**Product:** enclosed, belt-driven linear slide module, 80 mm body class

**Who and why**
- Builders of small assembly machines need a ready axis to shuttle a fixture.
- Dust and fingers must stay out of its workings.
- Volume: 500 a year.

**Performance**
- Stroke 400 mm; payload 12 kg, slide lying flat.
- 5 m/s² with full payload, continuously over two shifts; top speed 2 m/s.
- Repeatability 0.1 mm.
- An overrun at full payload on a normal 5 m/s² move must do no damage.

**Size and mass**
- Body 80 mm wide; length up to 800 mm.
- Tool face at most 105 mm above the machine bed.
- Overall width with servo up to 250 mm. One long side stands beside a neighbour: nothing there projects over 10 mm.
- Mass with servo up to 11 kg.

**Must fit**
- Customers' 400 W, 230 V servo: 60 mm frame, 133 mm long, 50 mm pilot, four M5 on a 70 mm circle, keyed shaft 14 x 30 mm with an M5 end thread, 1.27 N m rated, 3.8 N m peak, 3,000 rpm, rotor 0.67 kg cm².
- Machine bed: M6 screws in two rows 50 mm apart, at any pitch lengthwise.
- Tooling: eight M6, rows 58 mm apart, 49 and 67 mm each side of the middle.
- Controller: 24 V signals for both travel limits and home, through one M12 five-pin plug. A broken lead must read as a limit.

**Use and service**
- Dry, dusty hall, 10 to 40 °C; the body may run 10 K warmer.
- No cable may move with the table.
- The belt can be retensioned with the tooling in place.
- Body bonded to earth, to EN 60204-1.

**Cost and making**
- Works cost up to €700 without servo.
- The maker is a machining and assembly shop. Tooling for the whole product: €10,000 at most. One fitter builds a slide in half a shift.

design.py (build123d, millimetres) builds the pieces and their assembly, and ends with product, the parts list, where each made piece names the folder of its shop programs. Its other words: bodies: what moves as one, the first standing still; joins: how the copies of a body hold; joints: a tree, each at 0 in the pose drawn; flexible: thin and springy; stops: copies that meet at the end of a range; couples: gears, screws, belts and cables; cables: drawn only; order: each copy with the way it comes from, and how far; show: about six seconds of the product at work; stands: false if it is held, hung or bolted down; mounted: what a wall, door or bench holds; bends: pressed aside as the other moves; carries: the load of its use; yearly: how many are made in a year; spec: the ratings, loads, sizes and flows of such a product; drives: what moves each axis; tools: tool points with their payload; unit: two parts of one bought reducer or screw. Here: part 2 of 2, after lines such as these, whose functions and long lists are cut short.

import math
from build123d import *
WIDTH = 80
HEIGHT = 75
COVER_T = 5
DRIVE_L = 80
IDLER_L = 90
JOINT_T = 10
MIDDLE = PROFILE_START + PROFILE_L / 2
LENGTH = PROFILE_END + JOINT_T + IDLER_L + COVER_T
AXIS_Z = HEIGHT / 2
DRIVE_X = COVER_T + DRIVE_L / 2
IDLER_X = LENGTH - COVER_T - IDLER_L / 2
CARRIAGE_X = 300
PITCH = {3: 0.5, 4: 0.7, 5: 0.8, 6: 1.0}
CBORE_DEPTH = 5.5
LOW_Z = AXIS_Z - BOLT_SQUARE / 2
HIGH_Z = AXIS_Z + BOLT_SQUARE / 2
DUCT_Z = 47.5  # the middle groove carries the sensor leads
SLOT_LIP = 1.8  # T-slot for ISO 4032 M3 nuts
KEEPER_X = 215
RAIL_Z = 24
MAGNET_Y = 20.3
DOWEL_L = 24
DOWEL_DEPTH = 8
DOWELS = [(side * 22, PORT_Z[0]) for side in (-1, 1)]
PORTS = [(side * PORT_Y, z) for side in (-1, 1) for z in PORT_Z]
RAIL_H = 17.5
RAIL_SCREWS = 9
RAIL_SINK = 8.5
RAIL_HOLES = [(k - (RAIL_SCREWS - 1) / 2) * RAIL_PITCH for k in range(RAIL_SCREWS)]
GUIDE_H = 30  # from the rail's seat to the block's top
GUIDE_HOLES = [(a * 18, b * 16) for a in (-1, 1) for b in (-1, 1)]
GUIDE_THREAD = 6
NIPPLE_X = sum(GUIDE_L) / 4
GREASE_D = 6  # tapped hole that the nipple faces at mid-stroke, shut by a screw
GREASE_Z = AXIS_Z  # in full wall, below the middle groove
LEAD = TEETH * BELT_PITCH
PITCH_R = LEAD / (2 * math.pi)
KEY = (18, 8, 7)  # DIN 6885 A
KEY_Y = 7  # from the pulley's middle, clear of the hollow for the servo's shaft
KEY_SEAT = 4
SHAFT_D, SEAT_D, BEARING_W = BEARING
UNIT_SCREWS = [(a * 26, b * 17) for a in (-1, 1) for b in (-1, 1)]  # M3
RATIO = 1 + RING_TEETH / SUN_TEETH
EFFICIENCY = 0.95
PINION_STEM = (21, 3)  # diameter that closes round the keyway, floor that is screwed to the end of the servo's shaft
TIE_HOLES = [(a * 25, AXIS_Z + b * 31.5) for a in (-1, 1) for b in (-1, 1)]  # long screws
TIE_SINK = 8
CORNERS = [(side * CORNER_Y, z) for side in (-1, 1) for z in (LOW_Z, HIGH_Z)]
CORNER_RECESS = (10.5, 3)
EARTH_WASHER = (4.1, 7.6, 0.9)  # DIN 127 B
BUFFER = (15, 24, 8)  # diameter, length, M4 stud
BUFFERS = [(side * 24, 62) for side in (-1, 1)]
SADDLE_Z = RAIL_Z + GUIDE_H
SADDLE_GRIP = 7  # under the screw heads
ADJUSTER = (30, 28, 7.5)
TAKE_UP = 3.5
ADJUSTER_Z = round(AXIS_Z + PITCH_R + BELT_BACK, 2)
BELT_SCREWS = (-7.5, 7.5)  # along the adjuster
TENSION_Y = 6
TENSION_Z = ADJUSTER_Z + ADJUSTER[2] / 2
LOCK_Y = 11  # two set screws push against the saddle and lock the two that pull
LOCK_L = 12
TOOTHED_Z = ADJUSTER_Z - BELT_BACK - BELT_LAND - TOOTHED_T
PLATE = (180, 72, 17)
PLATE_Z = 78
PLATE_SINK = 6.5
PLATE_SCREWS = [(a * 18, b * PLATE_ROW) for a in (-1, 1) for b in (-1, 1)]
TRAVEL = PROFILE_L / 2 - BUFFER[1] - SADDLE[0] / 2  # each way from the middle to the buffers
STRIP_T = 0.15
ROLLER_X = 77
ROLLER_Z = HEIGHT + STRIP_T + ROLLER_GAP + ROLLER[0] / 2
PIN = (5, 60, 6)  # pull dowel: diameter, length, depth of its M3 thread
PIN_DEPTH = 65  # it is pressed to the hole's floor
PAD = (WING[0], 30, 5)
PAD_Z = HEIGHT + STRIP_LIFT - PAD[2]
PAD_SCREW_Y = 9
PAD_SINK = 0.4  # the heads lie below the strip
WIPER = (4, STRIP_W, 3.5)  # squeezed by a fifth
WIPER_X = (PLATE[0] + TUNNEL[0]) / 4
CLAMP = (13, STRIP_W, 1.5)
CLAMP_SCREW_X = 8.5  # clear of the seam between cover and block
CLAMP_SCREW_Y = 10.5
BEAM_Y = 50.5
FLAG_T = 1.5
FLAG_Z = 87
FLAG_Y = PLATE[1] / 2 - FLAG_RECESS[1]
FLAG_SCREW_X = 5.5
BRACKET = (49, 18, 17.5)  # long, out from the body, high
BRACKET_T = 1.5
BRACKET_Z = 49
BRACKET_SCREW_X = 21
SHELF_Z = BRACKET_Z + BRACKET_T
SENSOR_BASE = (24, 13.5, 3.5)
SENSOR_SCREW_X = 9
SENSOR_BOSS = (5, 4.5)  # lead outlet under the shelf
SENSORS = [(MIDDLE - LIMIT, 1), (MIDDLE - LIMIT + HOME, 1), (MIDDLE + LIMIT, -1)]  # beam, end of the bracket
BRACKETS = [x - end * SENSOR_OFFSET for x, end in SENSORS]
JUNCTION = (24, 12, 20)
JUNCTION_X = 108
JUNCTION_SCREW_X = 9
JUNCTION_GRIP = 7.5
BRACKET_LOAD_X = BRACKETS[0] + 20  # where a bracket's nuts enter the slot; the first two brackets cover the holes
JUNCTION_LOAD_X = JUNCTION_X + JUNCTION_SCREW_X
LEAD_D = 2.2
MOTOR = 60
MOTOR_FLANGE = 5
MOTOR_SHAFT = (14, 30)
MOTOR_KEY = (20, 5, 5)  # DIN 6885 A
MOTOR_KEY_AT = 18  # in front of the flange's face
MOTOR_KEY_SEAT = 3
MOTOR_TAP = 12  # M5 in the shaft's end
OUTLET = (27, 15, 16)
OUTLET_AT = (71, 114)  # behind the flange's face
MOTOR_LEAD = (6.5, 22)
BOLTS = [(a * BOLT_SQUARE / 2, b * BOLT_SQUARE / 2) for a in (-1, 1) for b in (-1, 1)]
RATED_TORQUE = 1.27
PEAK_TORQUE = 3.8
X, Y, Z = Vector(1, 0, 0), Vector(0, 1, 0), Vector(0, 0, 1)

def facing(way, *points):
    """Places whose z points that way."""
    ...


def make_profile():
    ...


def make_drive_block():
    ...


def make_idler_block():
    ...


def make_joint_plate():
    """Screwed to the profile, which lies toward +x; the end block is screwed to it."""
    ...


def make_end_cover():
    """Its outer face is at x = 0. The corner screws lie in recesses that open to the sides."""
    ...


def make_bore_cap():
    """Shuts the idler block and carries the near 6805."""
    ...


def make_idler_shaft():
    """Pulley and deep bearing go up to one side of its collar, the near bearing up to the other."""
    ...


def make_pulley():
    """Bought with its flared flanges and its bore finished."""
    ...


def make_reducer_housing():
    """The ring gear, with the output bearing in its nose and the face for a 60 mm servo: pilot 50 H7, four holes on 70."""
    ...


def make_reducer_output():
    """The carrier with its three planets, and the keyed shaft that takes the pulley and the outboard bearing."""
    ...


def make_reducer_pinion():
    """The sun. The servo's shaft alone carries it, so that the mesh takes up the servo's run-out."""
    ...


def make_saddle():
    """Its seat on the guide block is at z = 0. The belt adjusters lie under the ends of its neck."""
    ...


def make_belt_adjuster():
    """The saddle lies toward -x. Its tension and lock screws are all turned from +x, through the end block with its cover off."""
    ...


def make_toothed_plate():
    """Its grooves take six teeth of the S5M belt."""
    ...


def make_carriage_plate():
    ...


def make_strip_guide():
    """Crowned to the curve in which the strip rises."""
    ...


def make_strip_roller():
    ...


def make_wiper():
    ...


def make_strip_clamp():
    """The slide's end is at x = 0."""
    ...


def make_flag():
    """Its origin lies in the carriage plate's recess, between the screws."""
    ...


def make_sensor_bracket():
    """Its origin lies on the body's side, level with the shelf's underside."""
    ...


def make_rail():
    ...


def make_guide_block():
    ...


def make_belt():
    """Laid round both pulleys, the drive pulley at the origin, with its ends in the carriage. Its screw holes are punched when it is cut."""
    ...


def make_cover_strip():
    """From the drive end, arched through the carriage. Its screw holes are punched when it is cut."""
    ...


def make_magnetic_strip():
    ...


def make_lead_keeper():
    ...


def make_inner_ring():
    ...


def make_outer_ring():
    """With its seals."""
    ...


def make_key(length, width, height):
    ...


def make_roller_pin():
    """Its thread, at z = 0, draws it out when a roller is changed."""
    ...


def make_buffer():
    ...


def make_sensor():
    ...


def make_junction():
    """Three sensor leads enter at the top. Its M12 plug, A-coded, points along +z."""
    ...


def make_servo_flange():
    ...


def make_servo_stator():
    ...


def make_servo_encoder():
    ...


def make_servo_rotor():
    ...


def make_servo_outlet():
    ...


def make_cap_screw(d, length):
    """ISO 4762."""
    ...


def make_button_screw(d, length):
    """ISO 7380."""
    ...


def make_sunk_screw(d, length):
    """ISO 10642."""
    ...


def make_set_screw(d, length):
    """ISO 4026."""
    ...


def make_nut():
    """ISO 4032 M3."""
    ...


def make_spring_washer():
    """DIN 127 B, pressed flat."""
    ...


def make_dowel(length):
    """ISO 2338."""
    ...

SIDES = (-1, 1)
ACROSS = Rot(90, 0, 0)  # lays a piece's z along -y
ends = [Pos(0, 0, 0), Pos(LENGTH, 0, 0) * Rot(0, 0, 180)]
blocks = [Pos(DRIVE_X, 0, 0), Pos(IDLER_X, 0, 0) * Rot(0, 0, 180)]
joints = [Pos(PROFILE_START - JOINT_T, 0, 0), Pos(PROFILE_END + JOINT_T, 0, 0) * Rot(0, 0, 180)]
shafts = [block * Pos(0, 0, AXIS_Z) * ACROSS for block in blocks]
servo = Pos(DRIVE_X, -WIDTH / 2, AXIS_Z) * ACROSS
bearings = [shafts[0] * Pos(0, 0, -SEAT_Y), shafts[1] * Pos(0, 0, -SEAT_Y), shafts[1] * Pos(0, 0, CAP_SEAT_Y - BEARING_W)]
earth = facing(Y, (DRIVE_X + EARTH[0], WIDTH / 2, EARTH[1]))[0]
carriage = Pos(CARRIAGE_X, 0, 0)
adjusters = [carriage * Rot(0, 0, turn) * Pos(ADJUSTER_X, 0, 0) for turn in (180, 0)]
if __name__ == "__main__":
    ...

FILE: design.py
    sensor_screws = [(x + side * SENSOR_SCREW_X, -BEAM_Y) for x, _ in SENSORS for side in SIDES]
    bracket_screws = [x + side * BRACKET_SCREW_X for x in BRACKETS for side in SIDES]
    junction_screws = [JUNCTION_X + side * JUNCTION_SCREW_X for side in SIDES]
    in_slots = [(x, HIGH_Z) for x in bracket_screws] + [(x, LOW_Z) for x in junction_screws]

    joint_plate, end_cover, strip_clamp, pulley = make_joint_plate(), make_end_cover(), make_strip_clamp(), make_pulley()
    inner_ring, outer_ring, buffer, magnet = make_inner_ring(), make_outer_ring(), make_buffer(), make_magnetic_strip()
    adjuster, toothed_plate, roller, wiper = make_belt_adjuster(), make_toothed_plate(), make_strip_roller(), make_wiper()
    bracket, sensor, outlet = make_sensor_bracket(), make_sensor(), make_servo_outlet()
    m5x12, m5x16, m5x25 = make_cap_screw(5, 12), make_cap_screw(5, 16), make_cap_screw(5, 25)
    drive_tie, idler_tie = make_cap_screw(5, DRIVE_L), make_cap_screw(5, IDLER_L)
    m4x40, m3x12 = make_cap_screw(4, 40), make_cap_screw(3, 12)
    cover_screw, m3x6, m3x8 = make_button_screw(5, 10), make_button_screw(3, 6), make_button_screw(3, 8)
    belt_screw, sunk_m3x10, lock_screw = make_sunk_screw(4, 12), make_sunk_screw(3, 10), make_set_screw(3, LOCK_L)
    nut, dowel, pin = make_nut(), make_dowel(DOWEL_L), make_roller_pin()

    assembly = Compound(children=[
        Pos(MIDDLE, 0, 0) * make_profile(),  # Profile-1
        blocks[0] * make_drive_block(),  # Drive block-1
        blocks[1] * make_idler_block(),  # Idler block-1
        *[place * joint_plate for place in joints],  # Joint plate
        *[place * end_cover for place in ends],  # End cover
        *[joint * place * dowel for joint in joints for place in facing(X, *[(JOINT_T + DOWEL_DEPTH - DOWEL_L - 0.5, y, z) for y, z in DOWELS])],  # Dowel
        *[joint * place * m5x16 for joint in joints for place in facing(-X, *[(CBORE_DEPTH, y, z) for y, z in PORTS])],  # Joint screw
        *[place * drive_tie for place in facing(-X, *[(COVER_T + TIE_SINK, y, z) for y, z in TIE_HOLES])],  # Drive block screw
        *[ends[1] * place * idler_tie for place in facing(-X, *[(COVER_T + TIE_SINK, y, z) for y, z in TIE_HOLES])],  # Idler block screw
        *[end * place * cover_screw for end in ends for place in facing(-X, *[(CORNER_RECESS[1], y, z) for y, z in CORNERS])],  # Cover screw
        *[joint * place * buffer for joint in joints for place in facing(X, *[(JOINT_T, y, z) for y, z in BUFFERS])],  # Buffer
        earth * make_spring_washer(),  # Earth washer-1
        earth * Pos(0, 0, EARTH_WASHER[2]) * make_button_screw(4, 8),  # Earth screw-1
        facing(Y, (MIDDLE + NIPPLE_X, WIDTH / 2, GREASE_Z))[0] * make_button_screw(GREASE_D, 8),  # Grease plug-1
        Pos(KEEPER_X, -WIDTH / 2, DUCT_Z) * make_lead_keeper(),  # Lead keeper-1
        Pos(MIDDLE, 0, RAIL_Z) * make_rail(),  # Rail-1
        *[Pos(MIDDLE + x, 0, RAIL_Z + RAIL_H - RAIL_SINK) * m5x16 for x in RAIL_HOLES],  # Rail screw
        *[Pos(MIDDLE, side * MAGNET_Y, HEIGHT) * magnet for side in SIDES],  # Magnetic strip
        Pos(0, 0, HEIGHT) * make_cover_strip(),  # Cover strip-1
        *[end * Pos(0, 0, HEIGHT + STRIP_T) * strip_clamp for end in ends],  # Strip clamp
        *[end * Pos(CLAMP_SCREW_X, side * CLAMP_SCREW_Y, HEIGHT + STRIP_T + CLAMP[2]) * m3x6 for end in ends for side in SIDES],  # Strip screw
        Pos(DRIVE_X, 0, AXIS_Z) * make_belt(),  # Belt-1
        shafts[0] * make_reducer_housing(),  # Reducer housing-1
        shafts[0] * make_reducer_output(),  # Reducer output-1
        shafts[0] * make_reducer_pinion(),  # Reducer pinion-1
        shafts[0] * Pos(SHAFT_D / 2 - KEY_SEAT, 0, -KEY_Y) * Rot(0, 90, 0) * make_key(*KEY),  # Key-1
        shafts[1] * make_idler_shaft(),  # Idler shaft-1
        shafts[1] * make_bore_cap(),  # Bore cap-1
        *[shaft * pulley for shaft in shafts],  # Pulley
        *[place * inner_ring for place in bearings],  # Bearing inner ring
        *[place * outer_ring for place in bearings],  # Bearing outer ring
        *[shaft * Pos(x, y, WIDTH / 2) * sunk_m3x10 for shaft in shafts for x, y in UNIT_SCREWS],  # Flange screw
        servo * make_servo_flange(),  # Servo flange-1
        servo * make_servo_stator(),  # Servo stator-1
        servo * make_servo_encoder(),  # Servo encoder-1
        servo * make_servo_rotor(),  # Servo rotor-1
        servo * Pos(MOTOR_SHAFT[0] / 2 - MOTOR_KEY_SEAT, 0, -MOTOR_KEY_AT) * Rot(0, 90, 0) * make_key(*MOTOR_KEY),  # Motor key-1
        servo * Pos(0, 0, -MOTOR_SHAFT[1] - PINION_STEM[1]) * Rot(180, 0, 0) * make_button_screw(5, 12),  # Pinion screw-1
        *[Pos(DRIVE_X, -WIDTH / 2 - back, AXIS_Z + MOTOR / 2) * outlet for back in OUTLET_AT],  # Servo outlet
        *[servo * Pos(x, y, MOTOR_FLANGE) * m5x25 for x, y in BOLTS],  # Motor screw
        carriage * Pos(0, 0, RAIL_Z) * make_guide_block(),  # Guide block-1
        carriage * Pos(0, 0, SADDLE_Z) * make_saddle(),  # Saddle-1
        *[carriage * Pos(x, y, SADDLE_Z + SADDLE_GRIP) * m5x12 for x, y in GUIDE_HOLES],  # Saddle screw
        *[place * Pos(0, 0, ADJUSTER_Z) * adjuster for place in adjusters],  # Belt adjuster
        *[place * Pos(0, 0, TOOTHED_Z) * toothed_plate for place in adjusters],  # Toothed plate
        *[place * Pos(x, 0, TOOTHED_Z) * Rot(180, 0, 0) * belt_screw for place in adjusters for x in BELT_SCREWS],  # Belt screw
        *[place * facing(X, (ADJUSTER[0] / 2, side * TENSION_Y, TENSION_Z))[0] * m4x40 for place in adjusters for side in SIDES],  # Tension screw
        *[place * facing(X, (LOCK_L - TAKE_UP - ADJUSTER[0] / 2, side * LOCK_Y, TENSION_Z))[0] * lock_screw for place in adjusters for side in SIDES],  # Lock screw
        carriage * Pos(0, 0, PAD_Z) * make_strip_guide(),  # Strip guide-1
        *[carriage * Pos(0, side * PAD_SCREW_Y, PAD_Z + PAD[2] - PAD_SINK) * sunk_m3x10 for side in SIDES],  # Guide screw
        carriage * Pos(0, 0, PLATE_Z) * make_carriage_plate(),  # Carriage plate-1
        *[carriage * Pos(x, y, PLATE_Z + PLATE[2] - PLATE_SINK) * m5x12 for x, y in PLATE_SCREWS],  # Plate screw
        *[carriage * Pos(end * ROLLER_X, 0, ROLLER_Z) * ACROSS * roller for end in SIDES],  # Strip roller
        *[carriage * Pos(end * ROLLER_X, PLATE[1] / 2 - PIN_DEPTH + PIN[1], ROLLER_Z) * Rot(-90, 0, 0) * pin for end in SIDES],  # Roller pin
        *[carriage * Pos(end * WIPER_X, 0, PLATE_Z - WIPER[2]) * wiper for end in SIDES],  # Wiper
        carriage * Pos(0, -FLAG_Y, FLAG_Z) * make_flag(),  # Flag-1
        *[carriage * Pos(side * FLAG_SCREW_X, -FLAG_Y - FLAG_T, FLAG_Z) * ACROSS * m3x6 for side in SIDES],  # Flag screw
        *[Pos(x, -WIDTH / 2, BRACKET_Z) * bracket for x in BRACKETS],  # Sensor bracket
        *[Pos(x, -WIDTH / 2 - BRACKET_T, HIGH_Z) * ACROSS * m3x6 for x in bracket_screws],  # Bracket screw
        *[Pos(x, SLOT_LIP + 2.4 - WIDTH / 2, z) * ACROSS * nut for x, z in in_slots],  # Slot nut
        *[Pos(x, -BEAM_Y, SHELF_Z) * sensor for x, _ in SENSORS],  # Sensor
        *[Pos(x, y, SHELF_Z + SENSOR_BASE[2]) * m3x8 for x, y in sensor_screws],  # Sensor screw
        *[Pos(x, y, BRACKET_Z - 2.4) * Rot(0, 0, 90) * nut for x, y in sensor_screws],  # Sensor nut
        Pos(JUNCTION_X, -WIDTH / 2, LOW_Z) * ACROSS * make_junction(),  # Sensor junction-1
        *[Pos(x, -WIDTH / 2 - JUNCTION_GRIP, LOW_Z) * ACROSS * m3x12 for x in junction_screws],  # Junction screw
    ])


def copies(name, *numbers):
    return [f"{name}-{n}" for n in numbers]


def made(folder, material, finish, **more):
    return {"folder": folder, "material": material, "finish": finish, **more}


def put(what, way=None, travel=None, **more):
    return {"put": what, **({"from": list(way), "travel": travel} if way else {}), **more}


def body_end(n, block, outward):
    """Joint plate with its buffers, then the end block."""
    pair = (2 * n - 1, 2 * n)
    return [
        put(copies("Dowel", *pair), outward, 15),
        {"group": f"joint {n}", "steps": [put([f"Joint plate-{n}"]), put(copies("Buffer", *pair), -outward, 10)]},
        put([f"@joint {n}"], outward, 30), put(copies("Joint screw", *range(4 * n - 3, 4 * n + 1)), outward, 30),
        put([f"{block}-1"], outward, 30), put(copies(f"{block} screw", 1, 2, 3, 4), outward, 100),
    ]


def bearing(n):
    return [f"Bearing outer ring-{n}", f"Bearing inner ring-{n}"]


def belt_end(n, outward):
    pair = (2 * n - 1, 2 * n)
    return [
        {"group": f"adjuster {n}", "steps": [
            put([f"Belt adjuster-{n}"]), put(copies("Lock screw", *pair), -outward, 12), put([f"Toothed plate-{n}"], -Z, 10), put(copies("Belt screw", *pair), -Z, 15)]},
        put([f"@adjuster {n}"], path=[list(outward * 30), [0, 0, 30]]),
        put(copies("Tension screw", *pair), path=[list(outward * 42), [0, 0, 20]]),
    ]


def sensor_copies(n):
    return [f"Sensor bracket-{n}", f"Sensor-{n}", *[copy for name in ("Sensor screw", "Sensor nut", "Bracket screw", "Slot nut") for copy in copies(name, 2 * n - 1, 2 * n)]]


def sensor_unit(n, **more):
    """The slot nuts are started on their screws, enter by the loading holes and slide to their place with the bracket."""
    pair = (2 * n - 1, 2 * n)
    return [
        {"group": f"sensor {n}", "steps": [
            put([f"Sensor bracket-{n}"]), put(copies("Bracket screw", *pair), -Y, 30), put(copies("Slot nut", *pair), Y, 10),
            put([f"Sensor-{n}"], Z, 20), put(copies("Sensor screw", *pair), Z, 20), put(copies("Sensor nut", *pair), -Z, 10)]},
        put([f"@sensor {n}"], path=[[BRACKET_LOAD_X - BRACKETS[n - 1], 0, 0], [0, -30, 0]], **more),
    ]


def sensor_lead(n):
    """From under a sensor to the junction. The nearest lead runs under its shelf, the others in the middle groove."""
    x, wall, down, y = SENSORS[n][0], -WIDTH / 2, JUNCTION_X + 1 - 4 * n, -WIDTH / 2 - 4.5
    if n:
        lane, leave = wall + (LEAD_D + 0.2) * (n - 0.5), JUNCTION_X + 42 - 10 * n
        way = [([x, SENSOR_BOSS[0] / 2 - BEAM_Y, DUCT_Z], Y), ([x - 11, lane, DUCT_Z], -X), ([leave, lane, DUCT_Z], -X), ([down + 10, wall - 1.6, DUCT_Z], -X)]
        y = wall - 1.6
    else:
        way = [([x - 1.8, 1.8 - BEAM_Y, DUCT_Z], Y - X), ([x - 11, y, DUCT_Z], -X), ([down + 10, y, DUCT_Z], -X)]
    way += [([down, y, DUCT_Z - 10], -Z), ([down, y, LOW_Z + JUNCTION[2] / 2], -Z)]
    return {"d": LEAD_D, "finish": "light grey plastic", "through": [["frame", point, list(heading.normalized())] for point, heading in way]}


def motor_lead(back):
    """A flying lead of the servo, as far as it belongs to the slide."""
    foot = AXIS_Z + MOTOR / 2 + OUTLET[2]
    return {"d": MOTOR_LEAD[0], "finish": "black rubber", "through": [["frame", [DRIVE_X, -WIDTH / 2 - back, z], [0, 0, 1]] for z in (foot, foot + MOTOR_LEAD[1])]}


SERVO = "AC servo motor 60 frame, 400 W, 230 V, 2.8 A, 1.27 N m, 3000 rpm, high inertia, keyed shaft with oil seal, 17 bit encoder and flying leads"
REDUCER = "planetary reducer 3:1, flat build-in type 56 for a 60 frame servo, 6 N m rated, 15 N m peak, 8 arcmin, greased for life"
SILVER, BLUE = "#c6c7c9 anodised aluminium", "#5fa8e6 anodised aluminium"
SERVO_PARTS = ["Servo flange-1", "Servo stator-1", "Servo encoder-1", "Servo rotor-1", *copies("Servo outlet", 1, 2)]
LOW_END, HIGH_END = MIDDLE - TRAVEL - CARRIAGE_X, MIDDLE + TRAVEL - CARRIAGE_X
STROKE = 400
PRETENSION = 450  # above the peak thrust, so that neither strand goes slack
THRUST = [round(torque * RATIO * EFFICIENCY / PITCH_R * 1000) for torque in (RATED_TORQUE, PEAK_TORQUE)]

product = {
    "name": "Belt-driven linear slide module, 80 mm, 400 mm stroke",
    "yearly": 500,
    "pieces": {
        "Profile": made("profile", "aluminium 6063-T6", SILVER),
        "Drive block": made("drive_block", "aluminium 6063-T6", SILVER),
        "Idler block": made("idler_block", "aluminium 6063-T6", SILVER),
        "Joint plate": made("joint_plate", "aluminium 6061-T6", BLUE),
        "End cover": made("end_cover", "aluminium 6061-T6", SILVER),
        "Bore cap": made("bore_cap", "aluminium 6061-T6", SILVER),
        "Strip clamp": made("strip_clamp", "stainless steel 304", "polished stainless steel"),
        "Idler shaft": made("idler_shaft", "steel C45", "blackened steel"),
        "Saddle": made("saddle", "aluminium 6061-T6", "black anodised aluminium"),
        "Belt adjuster": made("belt_adjuster", "aluminium 6061-T6", "aluminium"),
        "Toothed plate": made("toothed_plate", "aluminium 6061-T6", "aluminium"),
        "Strip guide": made("strip_guide", "acetal (POM)", "white plastic"),
        "Carriage plate": made("carriage_plate", "aluminium 6061-T6", BLUE),
        "Strip roller": made("strip_roller", "acetal (POM)", "white plastic"),
        "Wiper": made("wiper", "felt", "black felt"),
        "Flag": made("flag", "structural steel S355", "zinc steel"),
        "Sensor bracket": made("sensor_bracket", "steel DC01", "zinc steel"),
        "Rail": {"bought": "profile rail 20, 520 long", "material": "bearing steel", "finish": "ground steel", "grams": 1150},
        "Guide block": {"bought": "ball guide block 20, standard, sealed, side nipple, 17.8 kN", "material": "bearing steel", "finish": "ground steel", "grams": 300,
                        "threads": [{"male": False, "d": 5, "pitch": PITCH[5], "from": [x, y, GUIDE_H], "to": [x, y, GUIDE_H - GUIDE_THREAD]} for x, y in GUIDE_HOLES]},
        "Belt": {"bought": "timing belt S5M, 25 wide, open, 1335 long, polyurethane with steel cords", "material": "TPU", "finish": "black rubber", "grams": 125, "flexible": True},
        "Pulley": {"bought": "timing pulley S5M, 32 teeth, 25 mm belt, flanged, anodised, bore 25 with keyway", "material": "aluminium 6061", "finish": "aluminium", "grams": 120},
        "Reducer housing": {"bought": REDUCER, "material": "steel", "finish": "blackened steel", "grams": 185},
        "Reducer output": {"bought": REDUCER, "material": "hardened steel", "finish": "ground steel", "grams": 200},
        "Reducer pinion": {"bought": REDUCER, "material": "hardened steel", "finish": "ground steel", "grams": 32},
        "Cover strip": {"bought": "cover strip 44 x 0.15, magnetic stainless steel, cut from the coil", "material": "stainless steel 430", "finish": "#b4b5b7 stainless steel", "grams": 36, "flexible": True},
        "Magnetic strip": {"bought": "rubber magnet strip 3 x 2", "material": "rubber", "finish": "black rubber", "grams": 11},
        "Lead keeper": {"bought": "snap-in slot strip for a 3.3 groove, cut from the coil", "material": "rubber", "finish": "#77777a rubber", "grams": 2.5},
        "Grease plug": {"bought": "ISO7380 M6x8", "finish": "zinc steel"},
        "Bearing inner ring": {"bought": "BEARING 6805"},
        "Bearing outer ring": {"bought": "BEARING 6805"},
        "Key": {"bought": "parallel key DIN6885 A 8 x 7 x 18, steel C45", "material": "steel C45", "finish": "bright steel", "grams": 7},
        "Motor key": {"bought": "parallel key DIN6885 A 5 x 5 x 20, steel C45", "material": "steel C45", "finish": "bright steel", "grams": 3.7},
        "Buffer": {"bought": "polyurethane buffer 15 x 24, 90 Shore A, with M4 stud", "material": "TPU", "finish": "black rubber", "grams": 7,
                   "threads": [{"male": True, "d": 4, "pitch": PITCH[4], "from": [0, 0, 0], "to": [0, 0, -BUFFER[2]]}]},
        "Servo flange": {"bought": SERVO, "material": "aluminium", "finish": "#55565a paint", "grams": 90},
        "Servo stator": {"bought": SERVO, "material": "steel", "finish": "#e4e4e4 paint", "grams": 780},
        "Servo rotor": {"bought": SERVO, "material": "steel", "finish": "bright steel", "grams": 420,
                        "threads": [{"male": False, "d": 5, "pitch": PITCH[5], "from": [0, 0, -MOTOR_SHAFT[1]], "to": [0, 0, MOTOR_TAP - MOTOR_SHAFT[1]]}]},
        "Servo encoder": {"bought": SERVO, "material": "PA6-GF30", "finish": "#6a6a6c plastic", "grams": 90},
        "Servo outlet": {"bought": SERVO, "material": "PA6-GF30", "finish": "#6a6a6c plastic", "grams": 7},
        "Sensor": {"bought": "slot photosensor, 5 mm gap, 24 V NPN, with lead", "material": "PBT-GF30", "finish": "#5c5c5e plastic", "grams": 5},
        "Sensor junction": {"bought": "sensor junction, 3 leads to an M12 A 5 pin plug, 24 V", "material": "PA6-GF30", "finish": "#6a6a6c plastic", "grams": 14},
        "Dowel": {"bought": f"ISO2338 4x{DOWEL_L}"},
        "Roller pin": {"bought": "pull dowel pin DIN 7979 D, 5 x 60, with M3 thread", "material": "hardened steel", "finish": "ground steel", "grams": 9,
                       "threads": [{"male": False, "d": 3, "pitch": PITCH[3], "from": [0, 0, 0], "to": [0, 0, -PIN[2]]}]},
        "Joint screw": {"bought": "ISO4762 M5x16"},
        "Rail screw": {"bought": "ISO4762 M5x16"},
        "Drive block screw": {"bought": f"ISO4762 M5x{DRIVE_L}"},
        "Idler block screw": {"bought": f"ISO4762 M5x{IDLER_L}"},
        "Motor screw": {"bought": "ISO4762 M5x25", "finish": "blackened steel"},
        "Saddle screw": {"bought": "ISO4762 M5x12"},
        "Plate screw": {"bought": "ISO4762 M5x12"},
        "Tension screw": {"bought": "ISO4762 M4x40"},
        "Junction screw": {"bought": "ISO4762 M3x12"},
        "Cover screw": {"bought": "ISO7380 M5x10", "finish": "zinc steel"},
        "Pinion screw": {"bought": "ISO7380 M5x12"},
        "Strip screw": {"bought": "ISO7380 M3x6", "finish": "stainless steel"},
        "Sensor screw": {"bought": "ISO7380 M3x8"},
        "Flag screw": {"bought": "ISO7380 M3x6", "finish": "zinc steel"},
        "Bracket screw": {"bought": "ISO7380 M3x6", "finish": "blackened steel"},
        "Belt screw": {"bought": "ISO10642 M4x12"},
        "Guide screw": {"bought": "ISO10642 M3x10"},
        "Flange screw": {"bought": "ISO10642 M3x10", "finish": "zinc steel"},
        "Lock screw": {"bought": f"ISO4026 M3x{LOCK_L}"},
        "Earth screw": {"bought": "ISO7380 M4x8", "finish": "zinc steel"},
        "Earth washer": {"bought": "spring lock washer M4, DIN 127 B, 4.1 x 7.6 x 0.9", "material": "spring steel", "finish": "zinc steel", "grams": 0.2},
        "Slot nut": {"bought": "ISO4032 M3"},
        "Sensor nut": {"bought": "ISO4032 M3"},
    },
    "bodies": {
        "frame": ["Profile-1"],
        "carriage": ["Guide block-1", "Saddle-1", "Strip guide-1", "Carriage plate-1", "Flag-1",
                     *[copy for name in ("Saddle screw", "Belt screw", "Tension screw", "Lock screw", "Plate screw") for copy in copies(name, 1, 2, 3, 4)],
                     *[copy for name in ("Belt adjuster", "Toothed plate", "Guide screw", "Roller pin", "Wiper", "Flag screw") for copy in copies(name, 1, 2)]],
        "drive pulley": ["Reducer output-1", "Key-1", "Pulley-1", "Bearing inner ring-1"],
        "rotor": ["Servo rotor-1", "Motor key-1", "Reducer pinion-1", "Pinion screw-1"],
        "idler pulley": ["Idler shaft-1", "Pulley-2", *copies("Bearing inner ring", 2, 3)],
        "roller 1": ["Strip roller-1"],
        "roller 2": ["Strip roller-2"],
    },
    "joins": [
        *[[f"Magnetic strip-{n}", "Profile-1", "glue"] for n in (1, 2)],
        *[[f"Wiper-{n}", "Carriage plate-1", "glue"] for n in (1, 2)],
        *[[f"Roller pin-{n}", "Carriage plate-1", "press"] for n in (1, 2)],
        *[[f"Dowel-{n}", "Profile-1", "press"] for n in (1, 2, 3, 4)],
        *[[copy, "Reducer output-1", "press"] for copy in ("Pulley-1", "Bearing inner ring-1")],
        *[[copy, "Idler shaft-1", "press"] for copy in ("Pulley-2", *copies("Bearing inner ring", 2, 3))],
        ["Lead keeper-1", "Profile-1", "snap"],
    ],
    "joints": [
        {"name": "travel", "type": "slide", "on": "frame", "moves": "carriage", "at": [CARRIAGE_X, 0, SADDLE_Z], "axis": [1, 0, 0], "range": [LOW_END, HIGH_END]},
        {"name": "drive", "type": "hinge", "on": "frame", "moves": "drive pulley", "at": [DRIVE_X, 0, AXIS_Z], "axis": [0, 1, 0]},
        {"name": "servo", "type": "hinge", "on": "frame", "moves": "rotor", "at": [DRIVE_X, -WIDTH / 2, AXIS_Z], "axis": [0, 1, 0]},
        {"name": "idler", "type": "hinge", "on": "frame", "moves": "idler pulley", "at": [IDLER_X, 0, AXIS_Z], "axis": [0, 1, 0]},
        *[{"name": f"roller {n}", "type": "hinge", "on": "carriage", "moves": f"roller {n}", "at": [CARRIAGE_X + end * ROLLER_X, 0, ROLLER_Z], "axis": [0, 1, 0]} for n, end in ((1, -1), (2, 1))],
    ],
    # Each pair of buffers (440 N/mm) takes 14 J, the full load at the top of its fastest move, in 8 mm, and 22 J in 10 mm. That is what is left of an overrun at 2 m/s,
    # which the drive brakes from the limit sensor on. The guide block stays on the rail, and no hard parts meet, until they have given 14 mm.
    "stops": [{"joint": "travel", "at": LOW_END, "between": ["Saddle-1", "Buffer-1"]}, {"joint": "travel", "at": HIGH_END, "between": ["Saddle-1", "Buffer-3"]}],
    "couples": [
        {"follows": "drive", "drive": "travel", "ratio": 360 / LEAD, "between": ["Pulley-1", "Toothed plate-1"], "belt": "Belt-1"},
        {"follows": "servo", "drive": "drive", "ratio": RATIO, "between": ["Reducer pinion-1", "Reducer output-1"], "unit": True},
        {"follows": "idler", "drive": "drive", "between": ["Pulley-2", "Pulley-1"], "belt": "Belt-1"},
    ],
    "bends": [["Cover strip-1", copy] for copy in ("Strip guide-1", "Strip roller-1", "Strip roller-2")],
    # With 12 kg the load is 9.7 kg cm2 at the servo, 14 times its rotor. 5 m/s2 takes about 100 N of the 142 N rated thrust, and 2 m/s is 2250 rpm.
    # The reducer's 8 arcmin are 0.06 mm at the carriage.
    "drives": [{"joint": "travel", "by": ["Servo stator-1", "Servo rotor-1"], "rated": THRUST[0], "peak": THRUST[1], "speed": 2000, "brake": False}],
    "tools": [{"on": "Carriage plate-1", "at": [CARRIAGE_X, 0, PLATE_Z + PLATE[2]], "payload_kg": 12}],
    # The emergency stop (category 1) and the limits brake at peak torque, which halts the full load from 1.4 m/s in 32 mm; the stop then cuts the drive.
    # If the supply fails, the drive's dynamic brake shorts the windings.
    # Supply rails, all from the control cabinet:
    #   230 V three-phase from the servo drive, which has the breaker and the overload trip, 2.8 A rated and 8.4 A peak: the motor, by the front flying lead, 4 x 0.75 mm2 with earth
    #   protective earth: the motor by that lead, the body by a lead of its own to the earth screw
    #   5 V from the servo drive, 0.2 A: the encoder, by the rear flying lead, screened, with its data pair
    #   24 V from the controller, 0.1 A, fused there: the three sensors, by M12 pins 1 and 3 of the junction and a three-core lead each
    #   inputs of the controller: lower limit on pin 4, home on pin 2, upper limit on pin 5; a broken lead reads as a tripped limit
    # The servo's leads run on to their plugs at the drive; only their first 22 mm are drawn
    "cables": [*map(motor_lead, OUTLET_AT), *map(sensor_lead, range(len(SENSORS)))],
    # The screws of the carriage, the belt clamps and the pinion go in with medium threadlocker.
    "order": [
        put(["Profile-1"]),
        put(copies("Magnetic strip", 1, 2), Z, 10),
        put(["Rail-1"], Z, 60),
        put(copies("Rail screw", *range(1, RAIL_SCREWS + 1)), Z, 70),
        {"group": "runner", "steps": [put(["Guide block-1"]), put(["Saddle-1"], Z, 10), put(copies("Saddle screw", 1, 2, 3, 4), Z, 40)]},
        put(["@runner"], -X, 280),
        *body_end(1, "Drive block", -X), *body_end(2, "Idler block", X),
        # At the bench each pulley is warmed and shrunk on against its collar, and each bearing is pressed up to its shoulder by the inner ring, with the shaft backed.
        # The outer rings slide into their seats.
        {"group": "drive unit", "steps": [put(["Reducer housing-1", "Reducer output-1"]), put(["Key-1"], X, 10), put(["Pulley-1"], Y, 45), put(bearing(1), Y, 10)]},
        put(["@drive unit"], -Y, 70), put(copies("Flange screw", 1, 2, 3, 4), -Y, 15),
        {"group": "idler unit", "steps": [put(["Idler shaft-1"]), put(["Pulley-2"], -Y, 45), put(bearing(2), -Y, 10), put(bearing(3), Y, 10)]},
        put(["@idler unit"], Y, 70), put(["Bore cap-1"], Y, 25), put(copies("Flange screw", 5, 6, 7, 8), Y, 15),
        put(["Belt-1"], in_place="threaded"),
        *belt_end(1, -X), *belt_end(2, X),
        {"group": "servo", "steps": [put(SERVO_PARTS), put(["Motor key-1"], X, 10), put(["Reducer pinion-1"], Y, 30), put(["Pinion screw-1"], Y, 15)]},
        put(["@servo"], -Y, 40), put(copies("Motor screw", 1, 2, 3, 4), -Y, 160),
        put(["End cover-1"], -X, 10), put(copies("Cover screw", 1, 2, 3, 4), -X, 20),
        put(["End cover-2"], X, 10), put(copies("Cover screw", 5, 6, 7, 8), X, 20),
        put(["Strip guide-1"], Z, 10), put(copies("Guide screw", 1, 2), Z, 15),
        put(["Cover strip-1"], Z, 40),
        {"group": "table", "steps": [put(["Carriage plate-1"]), put(copies("Strip roller", 1, 2), -Z, 15), put(copies("Roller pin", 1, 2), Y, 70), put(copies("Wiper", 1, 2), -Z, 5)]},
        put(["@table"], Z, 20), put(copies("Plate screw", 1, 2, 3, 4), Z, 20),
        # The rollers have drawn the strip's wave in from its loose ends. One end is clamped; the other is pushed 0.5 toward the carriage, as slack, and then clamped.
        put(copies("Strip clamp", 1, 2), Z, 10), put(copies("Strip screw", 1, 2, 3, 4), Z, 15),
        *sensor_unit(3), *sensor_unit(2),
        *sensor_unit(1, aside={copy: [BRACKET[0], 0, 0] for copy in sensor_copies(2)}),
        {"group": "junction", "steps": [put(["Sensor junction-1"]), put(copies("Junction screw", 1, 2), -Y, 30), put(copies("Slot nut", 7, 8), Y, 10)]},
        put(["@junction"], path=[[JUNCTION_LOAD_X - JUNCTION_X, 0, 0], [0, -30, 0]]),
        put(["Flag-1"], -Y, 20), put(copies("Flag screw", 1, 2), -Y, 15),
        put(["Lead keeper-1"], -Y, 5), put(["Grease plug-1"], Y, 15), put(["Earth washer-1"], Y, 5), put(["Earth screw-1"], Y, 15),
    ],
    "show": [
        {"move": {"travel": MIDDLE - STROKE / 2 - CARRIAGE_X}, "seconds": 1.3},
        {"move": {"travel": MIDDLE + STROKE / 2 - CARRIAGE_X}, "seconds": 1.8},
        {"move": {"travel": MIDDLE - STROKE / 2 - CARRIAGE_X}, "seconds": 1.8},
        {"move": {"travel": 0}, "seconds": 1.1},
    ],
    "carries": [{"on": ["Carriage plate-1"], "newtons": 120}],
    "stands": False,
    "mounted": ["Profile-1"],
    "spec": {"grams": 9400, "size": [LENGTH, None, None], "volts": 230, "watts": 400,
             "loads": [{"on": f"Pulley-{n}", "newtons": 2 * PRETENSION + THRUST[1], "way": [way, 0, 0]} for n, way in ((1, 1), (2, -1))]},
}
